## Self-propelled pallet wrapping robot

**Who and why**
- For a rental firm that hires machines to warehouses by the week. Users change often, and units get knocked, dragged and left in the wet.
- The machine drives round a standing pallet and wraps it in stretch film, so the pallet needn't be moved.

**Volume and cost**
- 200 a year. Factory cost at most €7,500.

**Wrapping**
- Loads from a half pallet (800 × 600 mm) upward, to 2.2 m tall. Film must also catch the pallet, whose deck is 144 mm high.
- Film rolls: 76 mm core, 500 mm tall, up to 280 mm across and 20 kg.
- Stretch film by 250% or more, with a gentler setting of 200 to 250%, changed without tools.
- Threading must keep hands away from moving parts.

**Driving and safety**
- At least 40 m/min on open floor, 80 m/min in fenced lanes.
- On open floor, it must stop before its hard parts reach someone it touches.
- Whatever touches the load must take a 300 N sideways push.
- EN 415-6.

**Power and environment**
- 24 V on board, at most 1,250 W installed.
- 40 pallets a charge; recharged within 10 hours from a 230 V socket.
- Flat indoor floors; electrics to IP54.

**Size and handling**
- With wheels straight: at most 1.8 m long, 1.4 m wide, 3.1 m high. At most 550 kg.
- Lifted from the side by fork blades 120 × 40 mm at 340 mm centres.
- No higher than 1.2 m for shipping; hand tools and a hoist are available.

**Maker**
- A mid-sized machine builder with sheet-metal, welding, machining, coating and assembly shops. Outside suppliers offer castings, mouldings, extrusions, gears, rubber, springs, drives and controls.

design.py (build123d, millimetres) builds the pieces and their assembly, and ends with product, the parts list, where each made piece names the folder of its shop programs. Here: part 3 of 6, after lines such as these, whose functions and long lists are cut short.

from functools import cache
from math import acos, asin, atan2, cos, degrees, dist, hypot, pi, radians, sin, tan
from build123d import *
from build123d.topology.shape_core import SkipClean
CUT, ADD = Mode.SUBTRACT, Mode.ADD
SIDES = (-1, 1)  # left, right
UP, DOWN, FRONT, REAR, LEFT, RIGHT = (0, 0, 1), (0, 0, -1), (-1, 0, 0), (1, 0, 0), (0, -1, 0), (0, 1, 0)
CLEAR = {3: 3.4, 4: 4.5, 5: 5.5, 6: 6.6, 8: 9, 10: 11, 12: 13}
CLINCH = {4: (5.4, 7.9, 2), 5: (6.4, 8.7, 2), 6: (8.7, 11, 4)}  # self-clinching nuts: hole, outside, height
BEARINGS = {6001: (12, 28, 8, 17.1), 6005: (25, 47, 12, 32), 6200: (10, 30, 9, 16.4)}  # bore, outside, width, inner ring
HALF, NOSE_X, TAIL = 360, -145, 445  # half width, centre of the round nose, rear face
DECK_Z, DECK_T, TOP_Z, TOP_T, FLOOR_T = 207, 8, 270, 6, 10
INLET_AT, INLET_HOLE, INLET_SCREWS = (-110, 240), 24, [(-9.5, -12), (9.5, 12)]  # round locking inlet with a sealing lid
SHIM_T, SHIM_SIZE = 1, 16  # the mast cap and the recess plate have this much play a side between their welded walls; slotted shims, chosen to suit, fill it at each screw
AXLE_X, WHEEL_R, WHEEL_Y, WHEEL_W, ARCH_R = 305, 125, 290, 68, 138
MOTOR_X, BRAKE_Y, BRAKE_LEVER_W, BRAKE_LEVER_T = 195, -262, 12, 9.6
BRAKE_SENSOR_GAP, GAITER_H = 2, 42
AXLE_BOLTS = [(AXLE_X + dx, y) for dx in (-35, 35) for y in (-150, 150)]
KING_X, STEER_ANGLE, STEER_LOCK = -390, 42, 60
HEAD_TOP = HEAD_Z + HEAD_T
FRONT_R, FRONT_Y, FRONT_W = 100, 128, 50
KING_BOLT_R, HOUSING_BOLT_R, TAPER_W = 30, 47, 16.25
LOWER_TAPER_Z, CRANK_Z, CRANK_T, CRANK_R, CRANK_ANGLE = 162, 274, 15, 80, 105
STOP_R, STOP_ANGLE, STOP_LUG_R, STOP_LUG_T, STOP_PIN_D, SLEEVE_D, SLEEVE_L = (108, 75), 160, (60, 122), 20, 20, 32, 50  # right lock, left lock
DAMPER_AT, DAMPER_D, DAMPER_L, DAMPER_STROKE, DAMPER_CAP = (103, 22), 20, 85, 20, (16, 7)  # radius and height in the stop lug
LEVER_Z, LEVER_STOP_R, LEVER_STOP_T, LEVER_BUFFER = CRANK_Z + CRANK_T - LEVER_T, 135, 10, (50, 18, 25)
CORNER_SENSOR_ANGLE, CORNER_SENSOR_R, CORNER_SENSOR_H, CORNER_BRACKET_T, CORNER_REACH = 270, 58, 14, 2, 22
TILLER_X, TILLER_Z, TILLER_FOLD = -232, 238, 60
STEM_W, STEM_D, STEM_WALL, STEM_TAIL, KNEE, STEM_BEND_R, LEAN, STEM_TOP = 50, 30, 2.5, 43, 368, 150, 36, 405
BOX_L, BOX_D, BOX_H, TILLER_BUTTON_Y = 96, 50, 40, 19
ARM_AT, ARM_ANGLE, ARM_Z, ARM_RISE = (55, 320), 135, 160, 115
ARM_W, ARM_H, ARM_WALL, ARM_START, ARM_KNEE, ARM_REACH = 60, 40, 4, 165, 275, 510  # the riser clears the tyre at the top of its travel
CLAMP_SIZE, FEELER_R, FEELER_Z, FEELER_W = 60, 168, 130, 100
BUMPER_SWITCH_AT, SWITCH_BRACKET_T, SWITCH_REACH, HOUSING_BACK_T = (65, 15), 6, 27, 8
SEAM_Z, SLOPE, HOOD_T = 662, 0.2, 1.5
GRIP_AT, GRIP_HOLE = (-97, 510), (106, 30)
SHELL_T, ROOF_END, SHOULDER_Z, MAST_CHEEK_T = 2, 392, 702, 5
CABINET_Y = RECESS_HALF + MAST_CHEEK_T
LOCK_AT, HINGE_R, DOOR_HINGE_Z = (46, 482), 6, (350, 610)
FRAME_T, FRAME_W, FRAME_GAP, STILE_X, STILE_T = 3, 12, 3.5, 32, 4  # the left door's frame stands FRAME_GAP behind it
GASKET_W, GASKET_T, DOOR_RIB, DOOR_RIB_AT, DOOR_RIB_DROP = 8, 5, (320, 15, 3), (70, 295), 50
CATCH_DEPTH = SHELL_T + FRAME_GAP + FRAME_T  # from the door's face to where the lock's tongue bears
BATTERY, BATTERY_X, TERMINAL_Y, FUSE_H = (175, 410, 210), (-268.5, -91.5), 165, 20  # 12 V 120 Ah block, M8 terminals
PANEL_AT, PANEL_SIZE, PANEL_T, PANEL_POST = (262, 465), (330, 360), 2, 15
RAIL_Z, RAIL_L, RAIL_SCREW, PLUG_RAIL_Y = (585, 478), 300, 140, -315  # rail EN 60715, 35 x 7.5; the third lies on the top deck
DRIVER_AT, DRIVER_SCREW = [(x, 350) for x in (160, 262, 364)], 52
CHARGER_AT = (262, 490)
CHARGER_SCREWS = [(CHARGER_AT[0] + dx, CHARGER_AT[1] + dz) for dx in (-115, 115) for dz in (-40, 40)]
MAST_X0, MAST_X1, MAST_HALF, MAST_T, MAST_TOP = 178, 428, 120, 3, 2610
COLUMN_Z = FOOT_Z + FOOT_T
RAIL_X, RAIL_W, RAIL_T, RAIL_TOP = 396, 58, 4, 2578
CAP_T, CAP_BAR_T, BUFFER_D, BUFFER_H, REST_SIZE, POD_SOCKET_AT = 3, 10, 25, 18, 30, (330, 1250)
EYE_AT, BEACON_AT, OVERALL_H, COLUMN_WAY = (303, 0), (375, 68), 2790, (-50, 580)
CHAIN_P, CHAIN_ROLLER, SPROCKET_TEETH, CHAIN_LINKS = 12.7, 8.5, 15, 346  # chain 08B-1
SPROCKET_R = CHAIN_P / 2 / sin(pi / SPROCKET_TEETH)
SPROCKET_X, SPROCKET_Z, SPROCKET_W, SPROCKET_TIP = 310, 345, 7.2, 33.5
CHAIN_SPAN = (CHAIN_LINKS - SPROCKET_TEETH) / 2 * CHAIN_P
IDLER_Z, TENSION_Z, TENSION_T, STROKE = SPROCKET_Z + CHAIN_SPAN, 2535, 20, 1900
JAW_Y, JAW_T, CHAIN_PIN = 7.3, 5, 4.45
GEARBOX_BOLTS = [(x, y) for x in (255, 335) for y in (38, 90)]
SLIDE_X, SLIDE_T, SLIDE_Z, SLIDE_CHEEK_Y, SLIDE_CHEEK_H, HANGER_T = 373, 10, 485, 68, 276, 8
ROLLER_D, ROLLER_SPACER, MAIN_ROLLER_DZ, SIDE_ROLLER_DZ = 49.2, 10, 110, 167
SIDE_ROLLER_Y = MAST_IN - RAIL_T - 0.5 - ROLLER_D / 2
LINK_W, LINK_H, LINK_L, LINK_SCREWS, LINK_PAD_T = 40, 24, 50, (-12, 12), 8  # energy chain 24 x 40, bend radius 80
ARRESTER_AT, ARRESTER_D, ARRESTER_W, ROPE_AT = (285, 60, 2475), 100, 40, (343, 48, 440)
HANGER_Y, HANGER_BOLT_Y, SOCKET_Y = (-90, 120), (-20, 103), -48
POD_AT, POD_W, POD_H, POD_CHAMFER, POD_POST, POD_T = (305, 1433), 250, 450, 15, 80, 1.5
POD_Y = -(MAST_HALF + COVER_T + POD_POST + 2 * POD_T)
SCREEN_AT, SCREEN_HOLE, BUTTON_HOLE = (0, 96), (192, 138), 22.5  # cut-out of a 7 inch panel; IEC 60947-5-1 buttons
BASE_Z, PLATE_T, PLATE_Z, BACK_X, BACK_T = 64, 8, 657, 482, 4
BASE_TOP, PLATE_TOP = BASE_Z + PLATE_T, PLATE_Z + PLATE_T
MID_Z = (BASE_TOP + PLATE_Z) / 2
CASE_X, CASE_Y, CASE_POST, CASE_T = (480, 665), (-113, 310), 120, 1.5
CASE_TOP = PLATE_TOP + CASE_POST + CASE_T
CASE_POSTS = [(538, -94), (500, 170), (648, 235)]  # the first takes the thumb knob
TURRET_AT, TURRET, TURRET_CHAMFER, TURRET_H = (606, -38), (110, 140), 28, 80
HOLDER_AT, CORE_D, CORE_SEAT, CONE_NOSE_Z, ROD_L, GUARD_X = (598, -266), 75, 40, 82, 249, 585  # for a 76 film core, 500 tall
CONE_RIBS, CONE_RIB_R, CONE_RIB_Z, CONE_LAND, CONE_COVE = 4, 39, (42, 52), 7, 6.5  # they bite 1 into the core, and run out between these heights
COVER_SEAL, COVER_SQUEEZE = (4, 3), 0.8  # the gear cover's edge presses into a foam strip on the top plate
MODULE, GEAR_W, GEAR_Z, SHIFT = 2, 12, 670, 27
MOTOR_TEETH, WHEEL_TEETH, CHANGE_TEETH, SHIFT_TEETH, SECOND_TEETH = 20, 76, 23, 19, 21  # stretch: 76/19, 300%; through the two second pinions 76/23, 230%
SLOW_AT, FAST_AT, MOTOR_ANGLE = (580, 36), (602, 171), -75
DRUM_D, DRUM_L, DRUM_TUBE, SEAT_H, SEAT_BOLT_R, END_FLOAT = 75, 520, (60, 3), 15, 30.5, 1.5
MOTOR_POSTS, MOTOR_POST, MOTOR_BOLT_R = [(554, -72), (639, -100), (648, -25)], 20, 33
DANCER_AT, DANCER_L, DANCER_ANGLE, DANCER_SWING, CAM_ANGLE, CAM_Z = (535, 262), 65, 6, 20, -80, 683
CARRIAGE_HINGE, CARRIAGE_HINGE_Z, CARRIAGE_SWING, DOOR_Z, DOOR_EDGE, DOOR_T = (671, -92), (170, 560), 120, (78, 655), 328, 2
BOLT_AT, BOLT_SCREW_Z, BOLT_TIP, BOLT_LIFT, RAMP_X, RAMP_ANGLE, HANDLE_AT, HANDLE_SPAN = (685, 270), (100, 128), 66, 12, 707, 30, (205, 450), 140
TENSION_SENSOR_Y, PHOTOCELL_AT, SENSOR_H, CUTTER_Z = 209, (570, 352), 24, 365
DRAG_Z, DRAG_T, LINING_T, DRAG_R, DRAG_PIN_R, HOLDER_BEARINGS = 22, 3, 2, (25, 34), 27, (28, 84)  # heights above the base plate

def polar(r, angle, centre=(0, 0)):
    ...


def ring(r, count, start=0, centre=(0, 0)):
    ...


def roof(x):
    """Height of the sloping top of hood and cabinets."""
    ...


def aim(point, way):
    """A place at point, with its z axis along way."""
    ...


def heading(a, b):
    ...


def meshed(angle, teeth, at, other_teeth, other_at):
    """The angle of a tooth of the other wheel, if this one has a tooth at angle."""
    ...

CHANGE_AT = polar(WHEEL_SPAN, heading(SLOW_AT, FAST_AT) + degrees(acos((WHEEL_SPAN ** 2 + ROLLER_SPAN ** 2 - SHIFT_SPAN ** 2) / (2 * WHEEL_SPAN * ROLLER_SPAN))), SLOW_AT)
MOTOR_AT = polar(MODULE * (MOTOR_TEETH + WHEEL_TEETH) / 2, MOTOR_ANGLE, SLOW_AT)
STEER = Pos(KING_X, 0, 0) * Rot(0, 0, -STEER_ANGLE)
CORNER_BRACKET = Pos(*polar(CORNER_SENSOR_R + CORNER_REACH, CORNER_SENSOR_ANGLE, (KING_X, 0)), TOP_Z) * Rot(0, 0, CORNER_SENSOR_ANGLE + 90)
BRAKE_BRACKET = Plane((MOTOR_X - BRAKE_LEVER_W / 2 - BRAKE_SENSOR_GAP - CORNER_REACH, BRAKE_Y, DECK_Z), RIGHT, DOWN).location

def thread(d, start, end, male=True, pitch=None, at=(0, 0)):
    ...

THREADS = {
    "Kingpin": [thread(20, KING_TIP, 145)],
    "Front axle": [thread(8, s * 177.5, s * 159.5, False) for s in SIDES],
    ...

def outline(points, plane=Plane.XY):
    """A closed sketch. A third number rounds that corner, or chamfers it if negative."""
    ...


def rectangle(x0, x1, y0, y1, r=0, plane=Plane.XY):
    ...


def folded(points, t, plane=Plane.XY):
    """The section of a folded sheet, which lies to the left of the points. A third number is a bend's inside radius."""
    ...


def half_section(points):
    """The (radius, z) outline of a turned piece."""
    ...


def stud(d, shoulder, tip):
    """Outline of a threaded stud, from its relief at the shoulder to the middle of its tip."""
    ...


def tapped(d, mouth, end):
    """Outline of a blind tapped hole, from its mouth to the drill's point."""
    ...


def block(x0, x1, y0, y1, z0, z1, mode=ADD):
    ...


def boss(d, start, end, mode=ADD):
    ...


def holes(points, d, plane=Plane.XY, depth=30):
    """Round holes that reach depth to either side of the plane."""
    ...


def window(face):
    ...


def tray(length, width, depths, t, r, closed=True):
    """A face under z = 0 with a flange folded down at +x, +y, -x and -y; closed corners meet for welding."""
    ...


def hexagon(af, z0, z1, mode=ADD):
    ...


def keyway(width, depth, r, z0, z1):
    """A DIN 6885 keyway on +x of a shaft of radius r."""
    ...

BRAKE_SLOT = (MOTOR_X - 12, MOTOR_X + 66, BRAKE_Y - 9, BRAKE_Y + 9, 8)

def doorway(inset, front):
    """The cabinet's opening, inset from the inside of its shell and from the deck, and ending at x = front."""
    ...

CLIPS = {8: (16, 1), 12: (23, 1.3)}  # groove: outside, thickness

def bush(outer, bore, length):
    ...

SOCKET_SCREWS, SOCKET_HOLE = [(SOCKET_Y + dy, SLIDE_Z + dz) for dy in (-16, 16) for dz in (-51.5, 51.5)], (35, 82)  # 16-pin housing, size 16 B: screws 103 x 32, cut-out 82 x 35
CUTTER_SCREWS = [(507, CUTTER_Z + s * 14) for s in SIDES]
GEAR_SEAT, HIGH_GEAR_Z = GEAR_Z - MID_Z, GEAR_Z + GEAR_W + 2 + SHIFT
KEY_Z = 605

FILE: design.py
def make_door_bolt():
    clip, shoulder = DOOR_Z[0] + 3 - BOLT_TIP, 147 - BOLT_LIFT - BOLT_TIP
    with BuildPart() as p:
        revolve(half_section([(0, 0), (5, 0, -1.5), (5, clip), (4, clip), (4, clip + 1.05), (5, clip + 1.05), (5, shoulder), (3.5, shoulder), (3.5, 102), *stud(6, 102, 114)]))
    return p.part


def make_gear_cover():  # its corners are welded shut and dressed
    (x0, x1), (y0, y1) = CASE_X, CASE_Y
    about = lambda points: [(x - (x0 + x1) / 2, y - (y0 + y1) / 2) for x, y in points]
    with BuildPart() as p:
        tray(x1 - x0, y1 - y0, [CASE_TOP - PLATE_TOP - COVER_SEAL[1] + COVER_SQUEEZE] * 4, CASE_T, 1.5)
        holes(about([MOTOR_AT]), 92, depth=3)
        holes(about([FAST_AT]), 16, depth=3)
        holes(about(CASE_POSTS), CLEAR[6], depth=3)
    return p.part


def turret_half():
    x, y, c = TURRET[0] / 2, TURRET[1] / 2, TURRET_CHAMFER
    return [(x, 0), (x, y - c, 2), (x - c, y, 2), (c - x, y, 2), (-x, y - c, 2), (-x, 0)]


def make_motor_housing():
    with BuildPart() as p:
        extrude(folded(turret_half(), CASE_T), amount=TURRET_H - CASE_T)
    return p.part


def make_housing_lid():
    half = [(x, y, r + CASE_T) for x, y, r in turret_half()[1:-1]]
    with BuildPart() as p:
        extrude(outline(half + [(-x, -y, r) for x, y, r in half]), amount=CASE_T)
    return p.part


SOLENOID_X = 545
SOLENOID_SCREWS = [(SOLENOID_X + s * 15, CUTTER_Z) for s in SIDES]


def make_cutter_bracket():  # at rest the blade's point lies in the slit of its flange
    guard = SOLENOID_X + 60
    with BuildPart() as p:
        extrude(folded([(494, 0), (guard, 0, 3), (guard, 28)], 3, Plane.XY.offset(CUTTER_Z)), amount=24, both=True)
        block(guard - 4, guard + 1, 13.5, 18.5, CUTTER_Z - 6, CUTTER_Z + 6, CUT)
        holes(CUTTER_SCREWS + SOLENOID_SCREWS, CLEAR[4], Plane.XZ)
        holes([(SOLENOID_X + 36, CUTTER_Z)], 8, Plane.XZ)  # to the blade's screw
    return p.part


ROD_Z = HOLDER_BEARINGS[1] + 15


def make_roll_spindle():
    shoulder, top = HOLDER_BEARINGS[0], ROD_Z - 3.5
    with BuildPart() as p:
        revolve(half_section([*tapped(10, 0, 20)[::-1], (15, 0), (15, shoulder), (12.495, shoulder), (12.495, top, -0.6), *tapped(16, top, top - 25)]))
    return p.part


def make_drag_ring():  # the spring presses it up into the cone with 195 N, and a dowel in its notch keeps it from turning
    with BuildPart() as p:
        boss(2 * DRAG_R[1], (0, 0, 0), (0, 0, DRAG_T))
        holes([(0, 0)], 30.5)
        window(rectangle(-4.2, 4.2, DRAG_PIN_R - 4.2, DRAG_PIN_R + 20, 4.2))
    return p.part


def make_roll_cone():  # the core stands on its step, level with the rollers; the lining drags in its foot with 2.3 N m, which is 17 N on the film of a full roll
    """A full roll's weight seats its core over four short ribs, which carry that torque whatever the roll weighs: 15 N on each."""
    r, roof_z, (low, high) = CORE_D / 2, DRAG_Z + DRAG_T + LINING_T, HOLDER_BEARINGS
    step = 360 / CONE_RIBS
    flutes = [Edge.make_three_point_arc(*[polar(r + CONE_COVE, k * step + a) for a in (CONE_LAND, step / 2, step - CONE_LAND)]) for k in range(CONE_RIBS)]
    with BuildPart() as p:
        revolve(half_section([(DRAG_R[1] + 1.5, 4, -0.5), (46, 4, -1), (46, 12, -1), (r + 4.5, 12), (r + 4.5, CORE_SEAT), (CONE_RIB_R, CORE_SEAT), (CONE_RIB_R, CONE_RIB_Z[0]), (r, CONE_RIB_Z[1]), (r, CONE_NOSE_Z), (r - 9, 100),
                              (23.47, 100, -0.5), (23.47, high), (19, high), (19, low + 12), (23.47, low + 12), (23.47, roof_z, -0.5), (DRAG_R[1] + 1.5, roof_z)]))
        with BuildSketch(Plane.XY.offset(CORE_SEAT)):
            for flute in flutes:
                SlotArc(flute, 2 * CONE_COVE)
        extrude(amount=CONE_RIB_Z[1] - CORE_SEAT, mode=CUT)
    return p.part


def make_holder_spacer():
    return bush(32, 26, HOLDER_BEARINGS[1] - HOLDER_BEARINGS[0] - 12)


def make_roll_rod():
    with BuildPart() as p:
        revolve(half_section([*stud(16, 0, -24)[::-1], (10, 0), (10, ROD_L), *stud(10, ROD_L, ROD_L + 24)]))
    return p.part


def make_roll_knob():
    with BuildPart() as p:
        revolve(half_section([*tapped(10, 0, 27)[::-1], (22, 0), (CORE_D / 2, 18), (CORE_D / 2, 50), (22, 68), (0, 68)]))
    return p.part


# ---------------------------------------------------------------- bought: standard parts

HEADS = {  # diameter, height, socket
    "ISO4762": {3: (5.5, 3, 2.5), 4: (7, 4, 3), 5: (8.5, 5, 4), 6: (10, 6, 5), 8: (13, 8, 6), 10: (16, 10, 8)},
    "ISO7380": {4: (7.6, 2.2, 2.5), 5: (9.5, 2.75, 3), 6: (10.5, 3.3, 4), 8: (14, 4.4, 5), 10: (17.5, 5.5, 6)},
    "ISO10642": {5: (11.2, 0, 3), 8: (17.92, 0, 5)},
    "ISO4026": {5: (5, 0, 2.5)}}
NUTS = {"ISO4032 M6": (6, 10, 5.2), "ISO4032 M8": (8, 13, 6.8), "ISO4032 M10": (10, 16, 8.4), "ISO4035 M10": (10, 16, 5), "ISO4035 M12x1": (12, 18, 6), "ISO4035 M20x1.5": (20, 30, 10), "ISO7040 M10": (10, 16, 11.4), "ISO7040 M12": (12, 18, 14.4)}
WELD_NUTS = {8: (14, 6.5), 10: (17, 8)}  # DIN 929: across flats, height


@cache
def make_screw(standard, d, length):
    head, high, socket = HEADS[standard][d]
    r, h = d / 2, head / 2
    top = {"ISO4762": [(r, 0), (h, 0), (h, high, -0.1 * high)], "ISO7380": [(r, 0), (h, 0), (h, 0.15 * high), (0.88 * h, 0.5 * high), (0.45 * h, high)],
           "ISO10642": [(r, r - h), (h, 0)], "ISO4026": [(r, 0)]}[standard]
    with BuildPart() as p:
        revolve(half_section([(0, -length), (r, -length, -min(0.6, 0.12 * d)), *top, (0, high)]))
        hexagon(socket, high - 0.45 * d, high, CUT)
    return p.part


def make_hex_bolt(d, length, af, high):
    with BuildPart() as p:
        hexagon(af, 0, high)
        revolve(half_section([(0, -length), (d / 2, -length, -0.6), (d / 2, 0), (0, 0)]))
    return p.part


def make_bushing(d, length):
    r = d / 2 + 0.2  # squeezed into its hole
    with BuildPart() as p:
        revolve(half_section([(r - 1.5, -length), (r, -length, -0.5), (r, 0), (r + 2, 0), (r + 2, 1.5), (r - 1.5, 1.5, 1)]))
    return p.part


def make_entry(d, length, ways):
    """A slit rubber plug, which grips each cable in a hole of its own."""
    r = d / 2 + 0.2  # squeezed into its hole
    with BuildPart() as p:
        revolve(half_section([(0, -length), (r, -length, -0.5), (r, 0), (r + 2, 0), (r + 2, 1.5), (0, 1.5)]))
        for size, u, v in ways.values():
            holes([(u, v)], size)
    return p.part


def make_shim():
    half, r = SHIM_SIZE / 2, CLEAR[5] / 2
    with BuildPart() as p:
        extrude(rectangle(-half, half, -half, half, 2), amount=SHIM_T)
        window(rectangle(-r, r, -SHIM_SIZE, r, r))
    return p.part


def make_door_gasket():
    edge = (FRAME_W - GASKET_W) / 2
    with BuildPart() as p:
        extrude(doorway(edge, STILE_X - FRAME_W + edge), amount=GASKET_T, dir=LEFT)
        window(doorway(FRAME_W - edge, STILE_X - edge))
    return p.part


def make_foam_frame(length, width, wide, high):
    """A foam strip laid round a rectangle of this length and width."""
    x, y = length / 2, width / 2
    with BuildPart() as p:
        extrude(rectangle(-x - wide, x + wide, -y - wide, y + wide), amount=high)
        window(rectangle(-x, x, -y, y))
    return p.part


@cache
def make_nut(d, af, high):
    with BuildPart() as p:
        hexagon(af, 0, high)
        holes([(0, 0)], d)
    return p.part


@cache
def make_ring(outer, bore, high):
    with BuildPart() as p:
        revolve(half_section([(bore / 2, 0), (outer / 2, 0), (outer / 2, high), (bore / 2, high)]))
    return p.part


@cache
def make_clip(groove):
    outer, t = CLIPS[groove]
    with BuildPart() as p:
        boss(outer, (0, 0, 0), (0, 0, t))
        holes([(0, 0)], groove)
        block(0, outer, -0.4 * groove, 0.4 * groove, 0, t, CUT)
    return p.part


def make_clinch_nut(d):
    hole, outer, high = CLINCH[d]
    with BuildPart() as p:
        revolve(half_section([(d / 2, -0.9), (hole / 2, -0.9), (hole / 2, 0), (outer / 2, 0), (outer / 2, high), (d / 2, high)]))
    return p.part


def make_gland():
    with BuildPart() as p:
        hexagon(24, 0, 5)
        revolve(half_section([(0, -8), (10, -8), (10, 10), (12, 10), (12, 27, 4), (0, 27)]))
        holes([(0, 0)], 8)
    return p.part


@cache
def make_dowel(d, length):
    with BuildPart() as p:
        revolve(half_section([(0, 0), (d / 2, 0, -0.8), (d / 2, length, -0.8), (0, length)]))
    return p.part


def make_rod(d, length):
    with BuildPart() as p:
        revolve(half_section([(0, -length), (d / 2, -length, -0.6), (d / 2, 0), (0, 0)]))
    return p.part


def make_key(width, high, z0, z1, floor, round_ends=True):
    """A DIN 6885 key, form A or B, as it lies in its shaft."""
    with BuildPart() as p:
        extrude(rectangle(-width / 2, width / 2, z0, z1, width / 2 * round_ends, Plane.YZ.offset(floor)), amount=high)
    return p.part


@cache
def make_post(d, length, stub):
    with BuildPart() as p:
        hexagon(2 * d - 2, 0, length)
        boss(d, (0, 0, -stub), (0, 0, 0))
        boss(d, (0, 0, length - 2 * d), (0, 0, length), CUT)
    return p.part


def make_buffer():
    with BuildPart() as p:
        revolve(half_section([(0, -8), (3, -8), (3, 0), (BUFFER_D / 2, 0), (BUFFER_D / 2, BUFFER_H, 2), (0, BUFFER_H)]))
    return p.part


def make_lever_buffer():
    length, high, deep = LEVER_BUFFER
    with BuildPart() as p:
        extrude(rectangle(-length / 2, length / 2, -high / 2, high / 2, 3), amount=deep)
        boss(6, (0, 0, -18), (0, 0, 0))
    return p.part


DAMPER_NOSE = DAMPER_CAP[1] + 1  # the body ends this far inside the lug, so that the lug stops the steering 1 before the stroke ends


def make_damper_body():
    with BuildPart() as p:
        revolve(half_section([(3.05, 0), (DAMPER_D / 2, 0, -0.8), (DAMPER_D / 2, DAMPER_L, -0.8), (0, DAMPER_L), (0, 2 * DAMPER_STROKE), (3.05, 2 * DAMPER_STROKE)]))
    return p.part


def make_damper_rod():
    r, high = DAMPER_CAP[0] / 2, DAMPER_CAP[1]
    with BuildPart() as p:
        revolve(half_section([(0, -DAMPER_STROKE - high), (r, -DAMPER_STROKE - high, -1), (r, -DAMPER_STROKE), (3, -DAMPER_STROKE), (3, DAMPER_STROKE - 1), (0, DAMPER_STROKE - 1)]))
    return p.part


def make_lever_grip():
    with BuildPart() as p:
        revolve(half_section([(0, -9), (4, -9, -0.6), (4, 0), (9, 0), (12.5, 20), (12.5, 70, 6), (0, 70)]))
    return p.part

def make_thumb_knob():
    with BuildPart() as p:
        revolve(half_section([(0, -10), (3, -10, -0.6), (3, 0), (7, 0), (7, 8), (12.5, 11), (12.5, 22, 3), (0, 22)]))
        holes(ring(13.5, 8), 4, Plane.XY.offset(17), 8)
    return p.part


def make_taper_cone():
    with BuildPart() as p:
        revolve(half_section([(12.5, 0), (19, 0), (19, 1.5), (23.9, 3.25), (21.1, 15), (12.5, 15)]))
    return p.part


def make_taper_cup():
    with BuildPart() as p:
        revolve(half_section([(24, 3.25), (26, 3.25), (26, TAPER_W), (20.9, TAPER_W)]))
    return p.part


def make_knob(d, high, bore, deep):
    with BuildPart() as p:
        revolve(half_section([(bore / 2, 0), (0.28 * d, 0), (0.28 * d, 0.35 * high), (d / 2, 0.55 * high, 2), (d / 2, high, 0.25 * high), (0, high), (0, deep), (bore / 2, deep)]))
    return p.part


def make_star_knob():
    with BuildPart() as p:
        revolve(half_section([(0, 0), (5, 0, -0.8), (5, 30), (10, 30), (10, 42), (25, 46), (25, 58, 3), (0, 58)]))
        holes(ring(29, 6), 16, Plane.XY.offset(50), 9)
    return p.part


def make_lifting_eye():
    with BuildPart() as p:
        revolve(half_section([(0, -17), (5, -17), (5, 0), (12.5, 0), (12.5, 4), (7, 9), (0, 9)]))
        with Locations(Pos(0, 0, 23) * Rot(90, 0, 0)):
            Torus(17.5, 5)
    return p.part


# ---------------------------------------------------------------- bought: wheels and drives

def make_tyre(r, rim, width, round_off):
    with BuildPart() as p:
        revolve(half_section([(rim, 0), (r, 0, round_off), (r, width, round_off), (rim, width)]))
    return p.part


REAR_RIM, FRONT_RIM, FEELER_RIM = 98, 68, 86


def make_rear_rim():
    with BuildPart() as p:
        revolve(half_section([(10, 5), (24, 5), (24, 24), (90, 24), (90, 0), (REAR_RIM, 0), (REAR_RIM, WHEEL_W), (90, WHEEL_W), (88, 32), (24, 32), (22, 45), (10, 45)]))
        for k in range(6):
            extrude(outline([(20, 31), (91, 31), (91, WHEEL_W - 4), (20, 45)], Plane(Rot(0, 0, 60 * k + 15) * Plane.XZ.location)), amount=3, both=True)
        block(0, 12.8, -3, 3, 0, WHEEL_W, CUT)
    return p.part


def make_front_rim():
    with BuildPart() as p:
        revolve(half_section([(10, 0.2), (26, 0.2), (28, 18), (60, 18), (62, 0), (FRONT_RIM, 0), (FRONT_RIM, FRONT_W), (62, FRONT_W), (58, 38), (30, 38), (26, FRONT_W - 0.8), (10, FRONT_W - 0.8)]))
    return p.part


def make_feeler_tyre():
    h = FEELER_W / 2
    with BuildPart() as p:
        revolve(half_section([(FEELER_RIM, 12 - h), (FEELER_RIM + 22, -h, 20), (FEELER_R, -h, 26), (FEELER_R, h, 26), (FEELER_RIM + 22, h, 20), (FEELER_RIM, h - 12)]))
        with Locations((0, 0, -h), (0, 0, h)), PolarLocations(FEELER_R, 24):
            Box(36, 7, 44, mode=CUT)
    return p.part


def make_feeler_rim():
    r, h = FEELER_RIM, FEELER_W / 2 - 10
    with BuildPart() as p:
        revolve(half_section([(10, -34.2), (22, -34.2), (22, -3), (r - 12, -3), (r - 3, -h), (r, -h), (r, h), (r - 3, h), (r - 12, 3), (22, 3), (22, 44.8), (10, 44.8)]))
    return p.part


def make_transaxle():  # drawn about the middle of its axle
    x, top = MOTOR_X - AXLE_X, DECK_Z - WHEEL_R
    with BuildPart() as p:
        boss(46, (0, 15 - WHEEL_Y, 0), (0, WHEEL_Y - 15, 0))
        extrude(outline([(x - 58, -56, 50), (72, -72, 60), (72, 72, 60), (x - 58, 56, 50)], Plane.XZ), amount=45, both=True)
        for y in sorted({y for _, y in AXLE_BOLTS}):
            block(-18, 18, y - 20, y + 20, 0, top - 12)
            block(-48, 48, y - 20, y + 20, top - 12, top)
        holes([(bx - AXLE_X, by) for bx, by in AXLE_BOLTS], CLEAR[10], Plane.XY.offset(top), 13)
        for s in SIDES:
            boss(25.1, (0, s * 50, 0), (0, s * WHEEL_Y, 0), CUT)
    return p.part


def make_traction_motor():
    with BuildPart() as p:
        revolve(half_section([(0, 0), (55, 0), (55, 14), (52, 14), (52, 160), (55, 160), (55, 185, -3), (0, 185)]))
    return p.part


def make_traction_brake():
    with BuildPart() as p:
        revolve(half_section([(0, 0), (45, 0), (45, 27, -3), (10, 27), (10, 37.2), (14, 37.2), (14, 40), (0, 40)]))
    return p.part


def make_brake_lever():
    w = BRAKE_LEVER_W / 2
    with BuildPart() as p:
        extrude(outline([(-20, -20, 18), (20, -20, 18), (20, 20, 10), (w, 40), (w, 215, 5), (-w, 215, 5), (-w, 40), (-20, 20, 10)], Plane.XZ), amount=BRAKE_LEVER_T / 2, both=True)
        holes([(0, 0)], 20.1, Plane.XZ)
    return p.part


def make_lever_gaiter():  # its foot is pressed into the top deck's slot and its neck stretched over the lever; its folds aren't drawn
    x0, x1, y0, y1, r = BRAKE_SLOT
    w, t = BRAKE_LEVER_W / 2, BRAKE_LEVER_T / 2
    foot = lambda out, z: rectangle(x0 - out, x1 + out, y0 - out, y1 + out, r + out, Plane.XY.offset(z))
    neck = lambda out, z: rectangle(MOTOR_X - w - out, MOTOR_X + w + out, BRAKE_Y - t - out, BRAKE_Y + t + out, 0.6 + out, Plane.XY.offset(z))
    with BuildPart() as p:
        extrude(foot(0.2, -TOP_T), amount=TOP_T)
        extrude(foot(3, 0), amount=2)
        loft([foot(0.2, 2), neck(1.5, GAITER_H - 8), neck(1.5, GAITER_H)], ruled=True)
        loft([foot(-1.5, -TOP_T), foot(-1.5, 2), neck(-0.4, GAITER_H - 8), neck(-0.4, GAITER_H)], ruled=True, mode=CUT)
    return p.part


HALF_SHAFT_KEY = (10, 40)


def make_half_shaft():
    with BuildPart() as p:
        revolve(half_section([(0, 50.2 - WHEEL_Y), (12.5, 50.2 - WHEEL_Y), (12.5, 5), (10, 5), (10, 44.5), (6, 44.5), (6, 64, -1), (0, 64)]))
        keyway(6, 3.5, 10, *HALF_SHAFT_KEY)
    return p.part


LIFT_MOTOR_AT, GEARBOX_TOP = (SPROCKET_X - 40, 64), 402


def make_lift_gearbox():  # drawn about its output axis
    low, high = COLUMN_Z - SPROCKET_Z, GEARBOX_TOP - SPROCKET_Z
    x, y = LIFT_MOTOR_AT[0] - SPROCKET_X, LIFT_MOTOR_AT[1]
    with BuildPart() as p:
        extrude(rectangle(-72, 48, low, high - 10, 8, Plane.XZ.offset(-26)), amount=-76)
        boss(96, (x, y, high - 10), (x, y, high))
        boss(60, (0, 22, 0), (0, 26, 0))
        boss(25.1, (0, 0, 0), (0, 95, 0), CUT)
        holes([(bx - SPROCKET_X, by) for bx, by in GEARBOX_BOLTS], 8, Plane.XY.offset(low), 14)
    return p.part


def make_dc_motor(d, length):
    r = d / 2
    with BuildPart() as p:
        revolve(half_section([(0, 0), (r, 0), (r, 16), (r - 2, 16), (r - 2, length - 28), (r, length - 28), (r, length, -3), (0, length)]))
    return p.part


LIFT_MOTOR_L, LIFT_BRAKE_L = 200, 38


def make_lift_brake():
    with BuildPart() as p:
        revolve(half_section([(0, 0), (42, 0), (42, LIFT_BRAKE_L, -2), (0, LIFT_BRAKE_L)]))
    return p.part


def make_lift_encoder():
    with BuildPart() as p:
        revolve(half_section([(0, 0), (29, 0), (29, 25, 4), (0, 25)]))
    return p.part


def make_arrester():  # drawn about its reel; a pawl locks the rope once it runs out faster than 0.5 m/s
    x, top = SPROCKET_X - ARRESTER_AT[0], TENSION_Z - ARRESTER_AT[2]
    r, half = ARRESTER_D / 2, ARRESTER_W / 2
    with BuildPart() as p:
        boss(ARRESTER_D, (0, -half, 0), (0, half, 0))
        block(x - 16, x + 16, -half, half, 0, top)
        boss(12, (r - 7, ROPE_AT[1] - ARRESTER_AT[1], -r), (r - 7, ROPE_AT[1] - ARRESTER_AT[1], 0))
        holes([(x, 0)], 10, Plane.XY.offset(top), 18)
    return p.part


def make_end_link():  # of the energy chain; the cable is tied to its comb
    w, l = LINK_W / 2, LINK_L / 2
    with BuildPart() as p:
        block(-w, w, -l, l, 0, LINK_H)
        block(4 - w, w - 4, -l, l, 3, LINK_H, CUT)
        for s in SIDES:
            block(-w, w, s * l, s * (l - 6), LINK_H - 3, LINK_H)
        holes([(0, y) for y in LINK_SCREWS], CLEAR[5])
    return p.part


LIFT_KEY = (-18, 2)


def make_lift_shaft():
    with BuildPart() as p:
        revolve(half_section([(0, -94.8), (12.5, -94.8), (12.5, -20), (9, -20), (9, 3.2), (4, 3.2), (4, -12), (0, -12)]))
        keyway(6, 3.5, 9, *LIFT_KEY)
    return p.part


def make_chain():
    run = [(-SPROCKET_R, (k + 0.5) * CHAIN_P) for k in range(int(CHAIN_SPAN / CHAIN_P) + 1)]
    run += [polar(SPROCKET_R, -360 * k / SPROCKET_TEETH) for k in range(1, 8)]
    with BuildPart() as p:
        with BuildSketch(Plane.XZ.offset(4), Plane.XZ.offset(-7)):
            with Locations((0, CHAIN_SPAN / 2)):
                SlotCenterToCenter(CHAIN_SPAN, 2 * SPROCKET_R + 11.8, rotation=90)
                SlotCenterToCenter(CHAIN_SPAN, 2 * SPROCKET_R - 11.8, rotation=90, mode=CUT)
        extrude(amount=3)
    rollers = [Solid.make_cylinder(CHAIN_ROLLER / 2, 8, Plane((x, -4, z), z_dir=RIGHT)) for x, z in run + [(-x, CHAIN_SPAN - z) for x, z in run]]
    with SkipClean():
        return p.part.fuse(*rollers)


def make_anchor_link():
    face = JAW_Y + JAW_T
    with BuildPart() as p:
        extrude(rectangle(-5.9, 5.9, -CHAIN_P / 2 - 5.9, CHAIN_P / 2 + 5.9, 5.9, Plane.XY.offset(face)), amount=1.5)
        for s in SIDES:
            boss(CHAIN_PIN, (0, s * CHAIN_P / 2, 7.05), (0, s * CHAIN_P / 2, face + 3.5))
    return p.part


STRETCH_KEY = (0, GEAR_W)


def make_stretch_motor():
    with BuildPart() as p:
        revolve(half_section([(10.05, -5), (20, -5), (20, 0), (42, 0), (42, 52), (44, 52), (44, 168, -3), (0, 168), (0, 40), (10.05, 40)]))
        holes(ring(MOTOR_BOLT_R, 4, 45), 5, depth=12)
    return p.part


def make_stretch_shaft():
    with BuildPart() as p:
        revolve(half_section([(2.5, 0.3), (7.5, 0.3), (7.5, GEAR_W), (10, GEAR_W), (10, 60.8), (0, 60.8), (0, 12), (2.5, 12)]))
        block(4.5, 8, -2.5, 2.5, *STRETCH_KEY, CUT)
    return p.part


def make_plunger():
    with BuildPart() as p:
        revolve(half_section([(1.25, 0), (2.5, 0), (2.5, 10), (0, 10), (0, 4), (1.25, 4)]))
    return p.part


def make_plunger_ball():
    with BuildPart() as p:
        Sphere(1.2)
    return p.part


def make_solenoid():
    with BuildPart() as p:
        block(-25, 25, 0, 26, -15, 15)
        boss(10.1, (-20, 13, 0), (25, 13, 0), CUT)
        block(-20, 25, 8, 18, 4.05, 6)
        holes([(x - SOLENOID_X, 0) for x, _ in SOLENOID_SCREWS], 4, Plane.XZ, 6)
    return p.part


def make_solenoid_plunger():
    with BuildPart() as p:
        boss(10, (-20, 13, 0), (42, 13, 0))
        block(-20, 42, 8, 18, 4, 6, CUT)
        block(30, 42, 12.7, 13.3, -6, 6, CUT)
        block(30, 42, 8, 9.5, -6, 6, CUT)
        holes([(36, 0)], 3, Plane.XZ)
    return p.part


def make_blade():
    with BuildPart() as p:
        loft([outline([(30, -w), (42 + reach, -w), (52 + reach, 0), (42 + reach, w), (30, w)], Plane.XZ.offset(y)) for y, w, reach in ((-0.3, 4.5, 4), (0.3, 4.5, 6))])
        holes([(36, 0)], 3.2, Plane.XZ)
    return p.part


# ---------------------------------------------------------------- bought: electrics and fittings

def make_battery():
    x, y, z = BATTERY
    with BuildPart() as p:
        extrude(rectangle(-x / 2, x / 2, -y / 2, y / 2, 8), amount=z)
        for s in SIDES:
            boss(20, (0, s * TERMINAL_Y, z), (0, s * TERMINAL_Y, z + 14))
            holes([(0, s * TERMINAL_Y)], 8, Plane.XY.offset(z + 14), 12)
        for k in range(6):
            boss(22, (-40, 44 * k - 110, z), (-40, 44 * k - 110, z + 3))
    return p.part


def make_battery_fuse():
    with BuildPart() as p:
        extrude(rectangle(-11, 11, -11, 11, 3), amount=FUSE_H)
        holes([(0, 0)], 8.5)
    return p.part


def make_din_rail():
    half = [(17.5, 7.5), (12.5, 7.5), (12.5, 1)]
    back = [(13.5, 0), (13.5, 6.5), (17.5, 6.5)]
    with BuildPart() as p:
        extrude(outline(half + [(-y, z) for y, z in (back + half)[::-1]] + back, Plane.YZ), amount=RAIL_L / 2, both=True)
        holes([(s * RAIL_SCREW, 0) for s in SIDES], CLEAR[4])
    return p.part


@cache
def make_rail_device(width, high, deep, ways):
    """A case that clips on the rail, with a row of screw terminals above and below its front."""
    h, label = high / 2, max(width / 2 - 3, width / 4)
    half = [(17, 4), (h, 4), (h, deep - 18), (22.5, deep - 18), (22.5, deep)]
    with BuildPart() as p:
        extrude(outline(half + [(-y, z) for y, z in half[::-1]] + [(-17, 6.5), (-17.5, 6.5), (-17.5, 7.5), (17.5, 7.5), (17.5, 6.5), (17, 6.5)], Plane.YZ), amount=width / 2, both=True)
        holes([((k + 0.5) * width / ways - width / 2, s * (h - 8)) for k in range(ways) for s in SIDES], min(4.5, width / ways - 0.8), Plane.XY.offset(deep - 18), 4)
        block(-label, label, -5, 5, deep, deep + 4)
    return p.part


RAIL_PLUG_AT, RAIL_PLUG_TOP, RAIL_TERMINAL = -7, 58, (18, 30)


@cache
def make_socket_contact():
    y, z = RAIL_TERMINAL
    with BuildPart() as p:
        extrude(outline([(RAIL_PLUG_AT - 3, z - 14), (y + 3, z - 14), (y + 3, z), (y - 3, z), (y - 3, z - 12), (RAIL_PLUG_AT - 3, z - 12)], Plane.YZ), amount=3, both=True)
    return p.part


def make_plug_contact():
    with BuildPart() as p:
        boss(5, (0, RAIL_PLUG_AT, RAIL_TERMINAL[1] - 12), (0, RAIL_PLUG_AT, RAIL_PLUG_TOP))
    return p.part


def make_rail_socket(width):
    """A terminal block on the rail. The panel's wires are screwed in at its back, and its pocket has a rib that keys the plug."""
    z, contact = RAIL_TERMINAL[1], make_socket_contact()
    with BuildPart() as p:
        extrude(outline([(17, 4), (25, 4), (25, z), (-25, z), (-25, 4), (-17, 4), (-17, 6.5), (-17.5, 6.5), (-17.5, 7.5), (17.5, 7.5), (17.5, 6.5), (17, 6.5)], Plane.YZ), amount=width / 2, both=True)
        block(2 - width / 2, width / 2 - 2, RAIL_PLUG_AT - 12, RAIL_PLUG_AT + 12, z - 12, z, CUT)
        block(2 - width / 2, 5 - width / 2, RAIL_PLUG_AT + 8, RAIL_PLUG_AT + 12, z - 12, z)
        add(contact, mode=CUT)
    return p.part


@cache
def make_rail_plug(width):
    z = RAIL_TERMINAL[1]
    with BuildPart() as p:
        block(2 - width / 2, width / 2 - 2, RAIL_PLUG_AT - 12, RAIL_PLUG_AT + 12, z - 12, z)
        block(2 - width / 2, 5 - width / 2, RAIL_PLUG_AT + 8, RAIL_PLUG_AT + 12, z - 12, z, CUT)
        extrude(outline([(RAIL_PLUG_AT - 16, z), (RAIL_PLUG_AT + 16, z), (RAIL_PLUG_AT + 16, RAIL_PLUG_TOP, -8), (RAIL_PLUG_AT - 16, RAIL_PLUG_TOP, -8)], Plane.YZ), amount=width / 2, both=True)
        holes([(0, RAIL_PLUG_AT)], 5, depth=RAIL_PLUG_TOP)
    return p.part


def make_driver_sink():
    with BuildPart() as p:
        block(-46, 46, -58, 58, 0, 4)
        with GridLocations(11, 0, 9, 1), Locations((0, 0, 12)):
            Box(2.5, 90, 16)
        block(-46, 46, -45, 45, 20, 23)
        holes([(0, s * DRIVER_SCREW) for s in SIDES], CLEAR[4])
    return p.part


def make_driver_board():
    with BuildPart() as p:
        block(-44, 44, -44, 44, 23, 24.6)
        block(-40, 40, 30, 44, 24.6, 40)
        holes([(x, 37) for x in range(-33, 34, 11)], 5, Plane.XY.offset(40), 4)
        for x in (-28, -8):
            boss(16, (x, 12, 24.6), (x, 12, 50))
        for x in range(-33, 34, 22):
            block(x - 5, x + 5, -38, -22, 24.6, 29)
        block(12, 32, -8, 18, 24.6, 28)
    return p.part


def make_charger():
    with BuildPart() as p:
        block(-124, 124, -52, 52, 0, 2)
        extrude(rectangle(-60, 60, 0, 70, 6, Plane.YZ), amount=105, both=True)
        with GridLocations(0, 12, 1, 9), Locations((0, 0, 70)):
            Box(210, 6, 12, mode=CUT)
        holes([(x - CHARGER_AT[0], z - CHARGER_AT[1]) for x, z in CHARGER_SCREWS], CLEAR[5], depth=3)
    return p.part


def make_inlet():  # drawn with its lid shut
    with BuildPart() as p:
        extrude(rectangle(-13, 13, -15.5, 15.5, 3), amount=3)
        boss(INLET_HOLE - 0.4, (0, 0, -22), (0, 0, 0))
        boss(22, (0, 0, 3), (0, 0, 9))  # lid
        holes(INLET_SCREWS, CLEAR[3])
    return p.part


@cache
def make_sensor(d, length):
    """A threaded barrel with its face at z = 0."""
    with BuildPart() as p:
        revolve(half_section([(0, 0), (d / 2, 0, -0.5), (d / 2, -length), (d / 2 - 2, -length), (d / 2 - 2, -length - 4), (0, -length - 4)]))
    return p.part


def make_flat_switch():
    with BuildPart() as p:
        block(-13, 13, -20, 12, 0, 12)
        holes([(s * 7, -14) for s in SIDES], 4, depth=8)
    return p.part


def make_bumper_switch():
    with BuildPart() as p:
        block(-24.5, 24.5, -8.75, 8.75, -24, 0)
        revolve(half_section([(0, 0), (6, 0), (6, 20), (3.5, 20), (3.5, SWITCH_REACH, 2), (0, SWITCH_REACH)]))
    return p.part


def make_trip_switch():
    with BuildPart() as p:
        revolve(half_section([(3.55, -11), (6, -11, -0.5), (6, 0), (11, 0), (11, 34, 3), (0, 34), (0, 16), (3.55, 16)]))
    return p.part


def make_trip_plunger():
    with BuildPart() as p:
        revolve(half_section([(0, 0), (3.5, 0, 2), (3.5, 28), (0, 28)]))
    return p.part


def make_interlock():
    with BuildPart() as p:
        block(-16, 16, -16, 16, -68, 0)
        block(-6, 16, -10, 10, KEY_Z - PLATE_Z - 2.5, KEY_Z - PLATE_Z + 2.5, CUT)
        holes([(0, s * 10) for s in SIDES], 4, depth=10)
    return p.part


def make_interlock_key():
    with BuildPart() as p:
        block(-5, 0, -20, 20, -6, 6)
        block(-26, -5, -6, 6, -1, 1)
        holes([(s * 14, 0) for s in SIDES], 4, Plane.YZ)
    return p.part


def make_socket():
    with BuildPart() as p:
        extrude(rectangle(-21.5, 21.5, -56.5, 56.5, 4), amount=5)
        extrude(rectangle(-21.5, 21.5, -46.75, 46.75, 4), amount=26)
        extrude(rectangle(-17, 17, -42, 42, 2, Plane.XY.offset(14)), amount=12, mode=CUT)
        block(-17, 17, -39, 39, -26, 0)  # the insert's terminals
        holes([(y - SOCKET_Y, z - SLIDE_Z) for y, z in SOCKET_SCREWS], CLEAR[4], depth=6)
    return p.part


PLUG_TOP = SLIDE_Z + 64


def make_plug():
    with BuildPart() as p:
        extrude(rectangle(-17, 17, -42, 42, 2, Plane.XY.offset(14)), amount=12)
        extrude(rectangle(-21.5, 21.5, -46.75, 46.75, 4, Plane.XY.offset(26)), amount=33)
        boss(22, (0, 46, 45), (0, PLUG_TOP - SLIDE_Z, 45))
    return p.part


def make_plug_latch():  # a stirrup that draws the plug into its socket
    with BuildPart() as p:
        extrude(folded([(23, 10), (23, 60.5), (-23, 60.5), (-23, 10)], 1.5, Plane.XZ), amount=15, both=True)
    return p.part


def make_pod_socket():
    with BuildPart() as p:
        revolve(half_section([(0, -22), (8.5, -22), (8.5, -11), (10, -11), (10, 0), (13, 0), (13, 4), (11.5, 4), (11.5, 18, -0.5), (9, 18), (9, 6), (0, 6)]))
        block(7.5, 10, -1.5, 1.5, 6, 18)  # key
    return p.part


def make_pod_plug():  # angled
    with BuildPart() as p:
        revolve(half_section([(0, 18), (11.5, 18), (11.5, 8), (13.5, 8), (13.5, 26), (11, 26), (11, 48, 5), (0, 48)]))
        boss(18, (0, 0, 37), (0, 32, 37))
    return p.part


def make_touch_panel():
    w, h = SCREEN_HOLE[0] / 2, SCREEN_HOLE[1] / 2
    with BuildPart() as p:
        extrude(rectangle(-w - 6, w + 6, -h - 6, h + 6, 4), amount=6)
        block(0.3 - w, w - 0.3, 0.3 - h, h - 0.3, -34, 0)
        block(-78, 78, -44, 50, 4.5, 6, CUT)
        for x, y in SCREEN_CLIPS:
            block(x - 6, x + 6, y - 5, y + 5, -16, -10, CUT)
    return p.part


SCREEN_CLIPS = [(x, s * SCREEN_HOLE[1] / 2) for s in SIDES for x in (-55, 55)]


def make_screen_glass():
    with BuildPart() as p:
        block(-78, 78, -44, 50, 4.5, 5.5)
    return p.part


def make_screen_clip():
    with BuildPart() as p:
        block(-6, 6, -5, 0, -16, -10)
        block(-6, 6, 0, 9, -16, -POD_T)
    return p.part


def make_panel_device(d, bezel, high, deep):
    """A round bezel on a threaded neck."""
    with BuildPart() as p:
        revolve(half_section([(0, -deep), (d / 2 - 1, -deep), (d / 2 - 1, -14), (d / 2, -14), (d / 2, 0), (bezel / 2, 0), (bezel / 2, high, -1.5), (0, high)]))
    return p.part


def make_button_cap(d, z0, z1):
    with BuildPart() as p:
        revolve(half_section([(0, z0), (d / 2, z0), (d / 2, z1, 0.3 * (z1 - z0)), (0, z1)]))
    return p.part


def make_key_grip():
    with BuildPart() as p:
        extrude(rectangle(-12, 12, -3, 3, 2, Plane.XY.offset(9)), amount=16)
    return p.part


def make_double_button():
    with BuildPart() as p:
        extrude(rectangle(-15, 15, -27, 27, 14), amount=9)
        revolve(half_section([(0, -45), (10, -45), (10, -14), (11, -14), (11, 0), (0, 0)]))
    return p.part


BEACON_BASE, BEACON_LENS = 92, 52


def make_beacon_base():
    with BuildPart() as p:
        revolve(half_section([(0, -16), (11, -16), (11, 0), (24, 0), (24, 8), (13, 14), (13, 50), (27, 58), (27, BEACON_BASE), (0, BEACON_BASE)]))
    return p.part


def make_beacon_lens():
    with BuildPart() as p:
        boss(54, (0, 0, BEACON_BASE), (0, 0, BEACON_BASE + BEACON_LENS))
    return p.part


def make_beacon_sounder():
    z0, z1 = BEACON_BASE + BEACON_LENS, OVERALL_H - MAST_TOP
    with BuildPart() as p:
        revolve(half_section([(0, z0), (28, z0), (28, z0 + 8), (25, z0 + 8), (25, z1 - 14), (28, z1 - 14), (28, z1, 4), (0, z1)]))
    return p.part


def make_hood_grip():
    w, h = GRIP_HOLE[0] / 2 - 0.1, GRIP_HOLE[1] / 2 - 0.1
    with BuildPart() as p:
        extrude(rectangle(-w - 6, w + 6, -h - 4, h + 4, 3), amount=2.5)
        extrude(rectangle(-w - 6, w + 6, h - 3, h + 4, 3), amount=6)  # lip
        extrude(rectangle(-w, w, -h, h, 2), amount=-22)
        for s in SIDES:
            extrude(outline([(s * h, -HOOD_T), (s * (h + 0.6), -HOOD_T), (s * h, -7)], Plane.YZ), amount=15, both=True)
        extrude(rectangle(1.5 - w, w - 1.5, 1.5 - h, h - 1.5, 1, Plane.XY.offset(3)), amount=-23, mode=CUT)
    return p.part


def make_box_plug():
    inset = 2 - 0.03  # the tube's wall, less the plug's interference
    with BuildPart() as p:
        extrude(rectangle(-BOX_D / 2, BOX_D / 2, -BOX_H / 2, BOX_H / 2, 4), amount=2)
        extrude(rectangle(inset - BOX_D / 2, BOX_D / 2 - inset, inset - BOX_H / 2, BOX_H / 2 - inset, 2), amount=-10)
    return p.part


def make_door_handle():
    half = HANDLE_SPAN / 2
    with BuildPart() as p:
        extrude(folded([(half + 7, 0), (half + 7, 44, 8), (-half - 7, 44, 8), (-half - 7, 0)], 14, Plane.XZ), amount=8, both=True)
        holes([(-half, 0), (half, 0)], 6, depth=12)
    return p.part


def make_lock_barrel():
    with BuildPart() as p:
        extrude(rectangle(-14, 14, -14, 14, 3), amount=4)
        chamfer(p.edges().group_by(Axis.Z)[-1], 1)
        boss(19, (0, 0, -15.8), (0, 0, 0))
        holes([(0, 0)], 14)
    return p.part


def make_lock_core():
    with BuildPart() as p:
        boss(13.9, (0, 0, -16), (0, 0, 4))
        block(-4, 4, -4, 4, -18.8, -16)
        block(-1, 1, -4.5, 4.5, 0, 4, CUT)
        holes([(0, 0)], 5, Plane.XY.offset(-19), 10)
    return p.part


def make_lock_cam():  # its ramps draw the door in
    face = -CATCH_DEPTH - 0.1
    with BuildPart() as p:
        extrude(rectangle(-40, 10, -10, 10, 5, Plane.XY.offset(-19)), amount=3)
        extrude(outline([(-9, -16), (9, -16), (9, face - 2.5), (2, face), (-2, face), (-9, face - 2.5)], Plane.YZ.offset(-38)), amount=16)
        block(-4, 4, -4, 4, -19, -16, CUT)
    return p.part


# ---------------------------------------------------------------- the assembly

GREY, RED, ZINC, BLACK = "#24383f paint", "#d40f14 paint", "zinc steel", "black plastic"
S235, S355, DC01, C45, FREE = "mild steel S235", "structural steel S355", "steel DC01", "steel C45", "free-cutting steel 11SMnPb30"
PLACES, PIECES = {}, {}


def fit(name, part, places, **about):
    PLACES[name] = places if isinstance(places, list) else [places]
    PIECES[name] = about
    return [place * part for place in PLACES[name]]


def made(name, places=Location(), material=S235, finish=GREY, **about):
    folder = name.lower().replace(" ", "_")
    if name in THREADS:
        about["threads"] = THREADS[name]
    return fit(name, globals()["make_" + folder](), places, folder=folder, material=material, finish=finish, **about)


def bought(name, part, places, article, finish=ZINC, **about):
    return fit(name, part, places, bought=article, finish=finish, **about)


def screws(name, standard, d, length, places):
    return fit(name, make_screw(standard, d, length), places, bought=f"{standard} M{d}x{length}")


def nuts(name, article, places):
    return fit(name, make_nut(*NUTS[article]), places, bought=article)


def thin_nuts(name, d, af, high, places, finish=ZINC):
    return bought(name, make_nut(d, af, high), places, f"panel nut M{d}x1", finish, threads=[thread(d, 0, high, False, 1)])


def washers(name, outer, bore, high, places):
    return bought(name, make_ring(outer, bore, high), places, f"large washer {bore} x {outer} x {high}")


def weld_nuts(name, d, places):
    af, high = WELD_NUTS[d]
    return bought(name, make_nut(d, af, high), places, f"weld nut DIN 929 M{d}", "steel", material=S235, threads=[thread(d, 0, high, False)])


def clinch_nuts(name, d, places):
    return fit(name, make_clinch_nut(d), places, bought=f"CLINCH M{d}")


def posts(name, d, length, places, stub=None):
    stub = stub or 2 * d - 4
    return bought(name, make_post(d, length, stub), places, f"steel hexagon spacer M{d} x {length}, male and female", threads=[thread(d, -stub, 0), thread(d, length, length - 2 * d, False)])


def bushings(name, d, length, places):
    return bought(name, make_bushing(d, length), places, f"cable grommet {d} x {length}", "black rubber", material="rubber EPDM")


def entry(name, d, ways, place):
    return bought(name, make_entry(d, 8, ways), place, f"split cable entry {d} x 8 for {len(ways)} cables, IP54", "black rubber", material="rubber EPDM")


def foam(name, part, place, wide, thick):
    return bought(name, part, place, f"self-adhesive sealing strip {wide} x {thick}, closed-cell EPDM foam", "black rubber", material="foam")


def inner_rings(name, number, places):
    bore, _, width, split_d = BEARINGS[number]
    return fit(name, make_ring(split_d, bore, width), places, bought=f"BEARING {number}")


def outer_rings(name, number, places):
    _, outer, width, split_d = BEARINGS[number]
    return fit(name, make_ring(outer, split_d + 0.1, width), places, bought=f"BEARING {number}")


def sensors(name, d, length, places, article):
    return bought(name, make_sensor(d, length), places, article, "nickel", grams=3 * d, threads=[thread(d, 0, -length, pitch=1)])


def panel_devices(name, part, places, article, finish, d=22):
    return bought(name, part, places, article, finish, material="PC", grams=60, threads=[thread(d, -14, 0, pitch=1)])


def facing(point, way, x_dir=REAR):
    return Plane(point, x_dir, way).location


def lifted(places, z):
    return [place * Pos(0, 0, z) for place in places]


def level(points, z, way=UP):
    return [facing((x, y, z), way) for x, y in points]


def beside(points, y):
    """Places on a face that looks outward from the cart's centre plane."""
    return [facing((x, y, z), RIGHT if y > 0 else LEFT) for x, z in points]


def behind(points, x, way=REAR):
    return [facing((x, y, z), way, RIGHT) for y, z in points]


def within(frame, places):
    return [frame * place for place in places]


def both_sides(x, y, z):
    return [facing((x, s * y, z), (0, s, 0)) for s in SIDES]


def mirrored(y):
    return [Pos(0, s * y, 0) for s in SIDES]


TILLER = STEER * Pos(TILLER_X, 0, TILLER_Z)
GRIP = TILLER * Pos(0, 0, KNEE) * Rot(0, LEAN, 0) * Pos(0, 0, STEM_TOP)
TILLER_BUTTONS = [GRIP * Pos(0, s * TILLER_BUTTON_Y, BOX_H) for s in SIDES]
KINGPIN = STEER * Pos(0, 0, HEAD_TOP) * Rot(0, 0, CRANK_ANGLE)
CRANK = KINGPIN * Pos(0, 0, CRANK_Z - HEAD_TOP)
STOP_LUG = STEER * Pos(0, 0, HEAD_TOP) * Rot(0, 0, STOP_ANGLE)
DAMPER = STOP_LUG * facing((DAMPER_AT[0], DAMPER_NOSE - STOP_LUG_T / 2, DAMPER_AT[1]), RIGHT)
M12_BRACKETS = [CORNER_BRACKET, BRAKE_BRACKET]
M12_SENSORS = [bracket * aim((0, CORNER_REACH, CORNER_SENSOR_H), RIGHT) for bracket in M12_BRACKETS]
DOOR_RIBS = [Pos(DOOR_RIB_AT[0] + dx, SHELL_T - HALF, z) * Rot(0, -rise, 0) for dx, z, rise in (
    (0, DOOR_RIB_AT[1], 90), (10, DOOR_RIB_AT[1], 0), (0, roof(DOOR_RIB_AT[0]) - DOOR_RIB_DROP, degrees(atan2(SLOPE, 1))))]
TAPERS = [facing((KING_X, 0, LOWER_TAPER_Z), UP), facing((KING_X, 0, CRANK_Z), DOWN)]
ARM = STEER * Pos(*ARM_AT) * Rot(0, 0, ARM_ANGLE)
FEELER = ARM * Pos(ARM_REACH, 0, FEELER_Z)
REAR_WHEELS, FRONT_WHEELS = both_sides(AXLE_X, WHEEL_Y, WHEEL_R), within(STEER, both_sides(0, FRONT_Y, FRONT_R))
LOCKS = both_sides(LOCK_AT[0], HALF, LOCK_AT[1])
DOOR_HINGES = [Pos(TAIL + HINGE_R, s * (HALF - SHELL_T), z) for s in SIDES for z in DOOR_HINGE_Z]
CARRIAGE_HINGES = [Pos(*CARRIAGE_HINGE, z) for z in CARRIAGE_HINGE_Z]
PANEL_Y = -CABINET_Y - PANEL_POST - PANEL_T
DRIVE_SPROCKET, TOP_SPROCKET = facing((SPROCKET_X, 0, SPROCKET_Z), LEFT), facing((SPROCKET_X, 0, IDLER_Z), LEFT, FRONT)
ROLLERS = [place for dz in SIDES for place in both_sides(RAIL_X, SLIDE_CHEEK_Y + SLIDE_T + ROLLER_SPACER, SLIDE_Z + dz * MAIN_ROLLER_DZ)]
ROLLERS += behind([(s * SIDE_ROLLER_Y, SLIDE_Z + dz * SIDE_ROLLER_DZ) for dz in SIDES for s in SIDES], SLIDE_X + SLIDE_T + ROLLER_SPACER)
POD = facing((POD_AT[0], POD_Y, POD_AT[1]), LEFT)

GEAR_ANGLE = heading(FAST_AT, CHANGE_AT)  # the fast roller's pinions have a tooth on this line, and the change pinions a gap
WHEEL_ANGLE = meshed(GEAR_ANGLE, CHANGE_TEETH, CHANGE_AT, WHEEL_TEETH, SLOW_AT)
SLOW, FAST = Pos(*SLOW_AT, MID_Z) * Rot(0, 0, WHEEL_ANGLE), Pos(*FAST_AT, MID_Z) * Rot(0, 0, GEAR_ANGLE)
CHANGE = Pos(*CHANGE_AT, GEAR_Z) * Rot(0, 0, GEAR_ANGLE)
SHIFTER = FAST * Pos(0, 0, GEAR_SEAT)
PINION = Pos(*MOTOR_AT, GEAR_Z) * Rot(0, 0, meshed(WHEEL_ANGLE, WHEEL_TEETH, SLOW_AT, MOTOR_TEETH, MOTOR_AT))
MOTOR_PLATE_Z = PLATE_TOP + MOTOR_POST
SEATS = [facing((*at, z), way, FRONT) for z, way in ((BASE_TOP, UP), (PLATE_Z, DOWN)) for at in (SLOW_AT, FAST_AT)]
ROLLER_BEARINGS = lifted(SEATS[:2], 3) + lifted(SEATS[2:], 3 + END_FLOAT)
DANCER = Pos(*DANCER_AT) * Rot(0, 0, DANCER_ANGLE)
DANCER_IDLER_AT = polar(DANCER_L, DANCER_ANGLE, DANCER_AT)
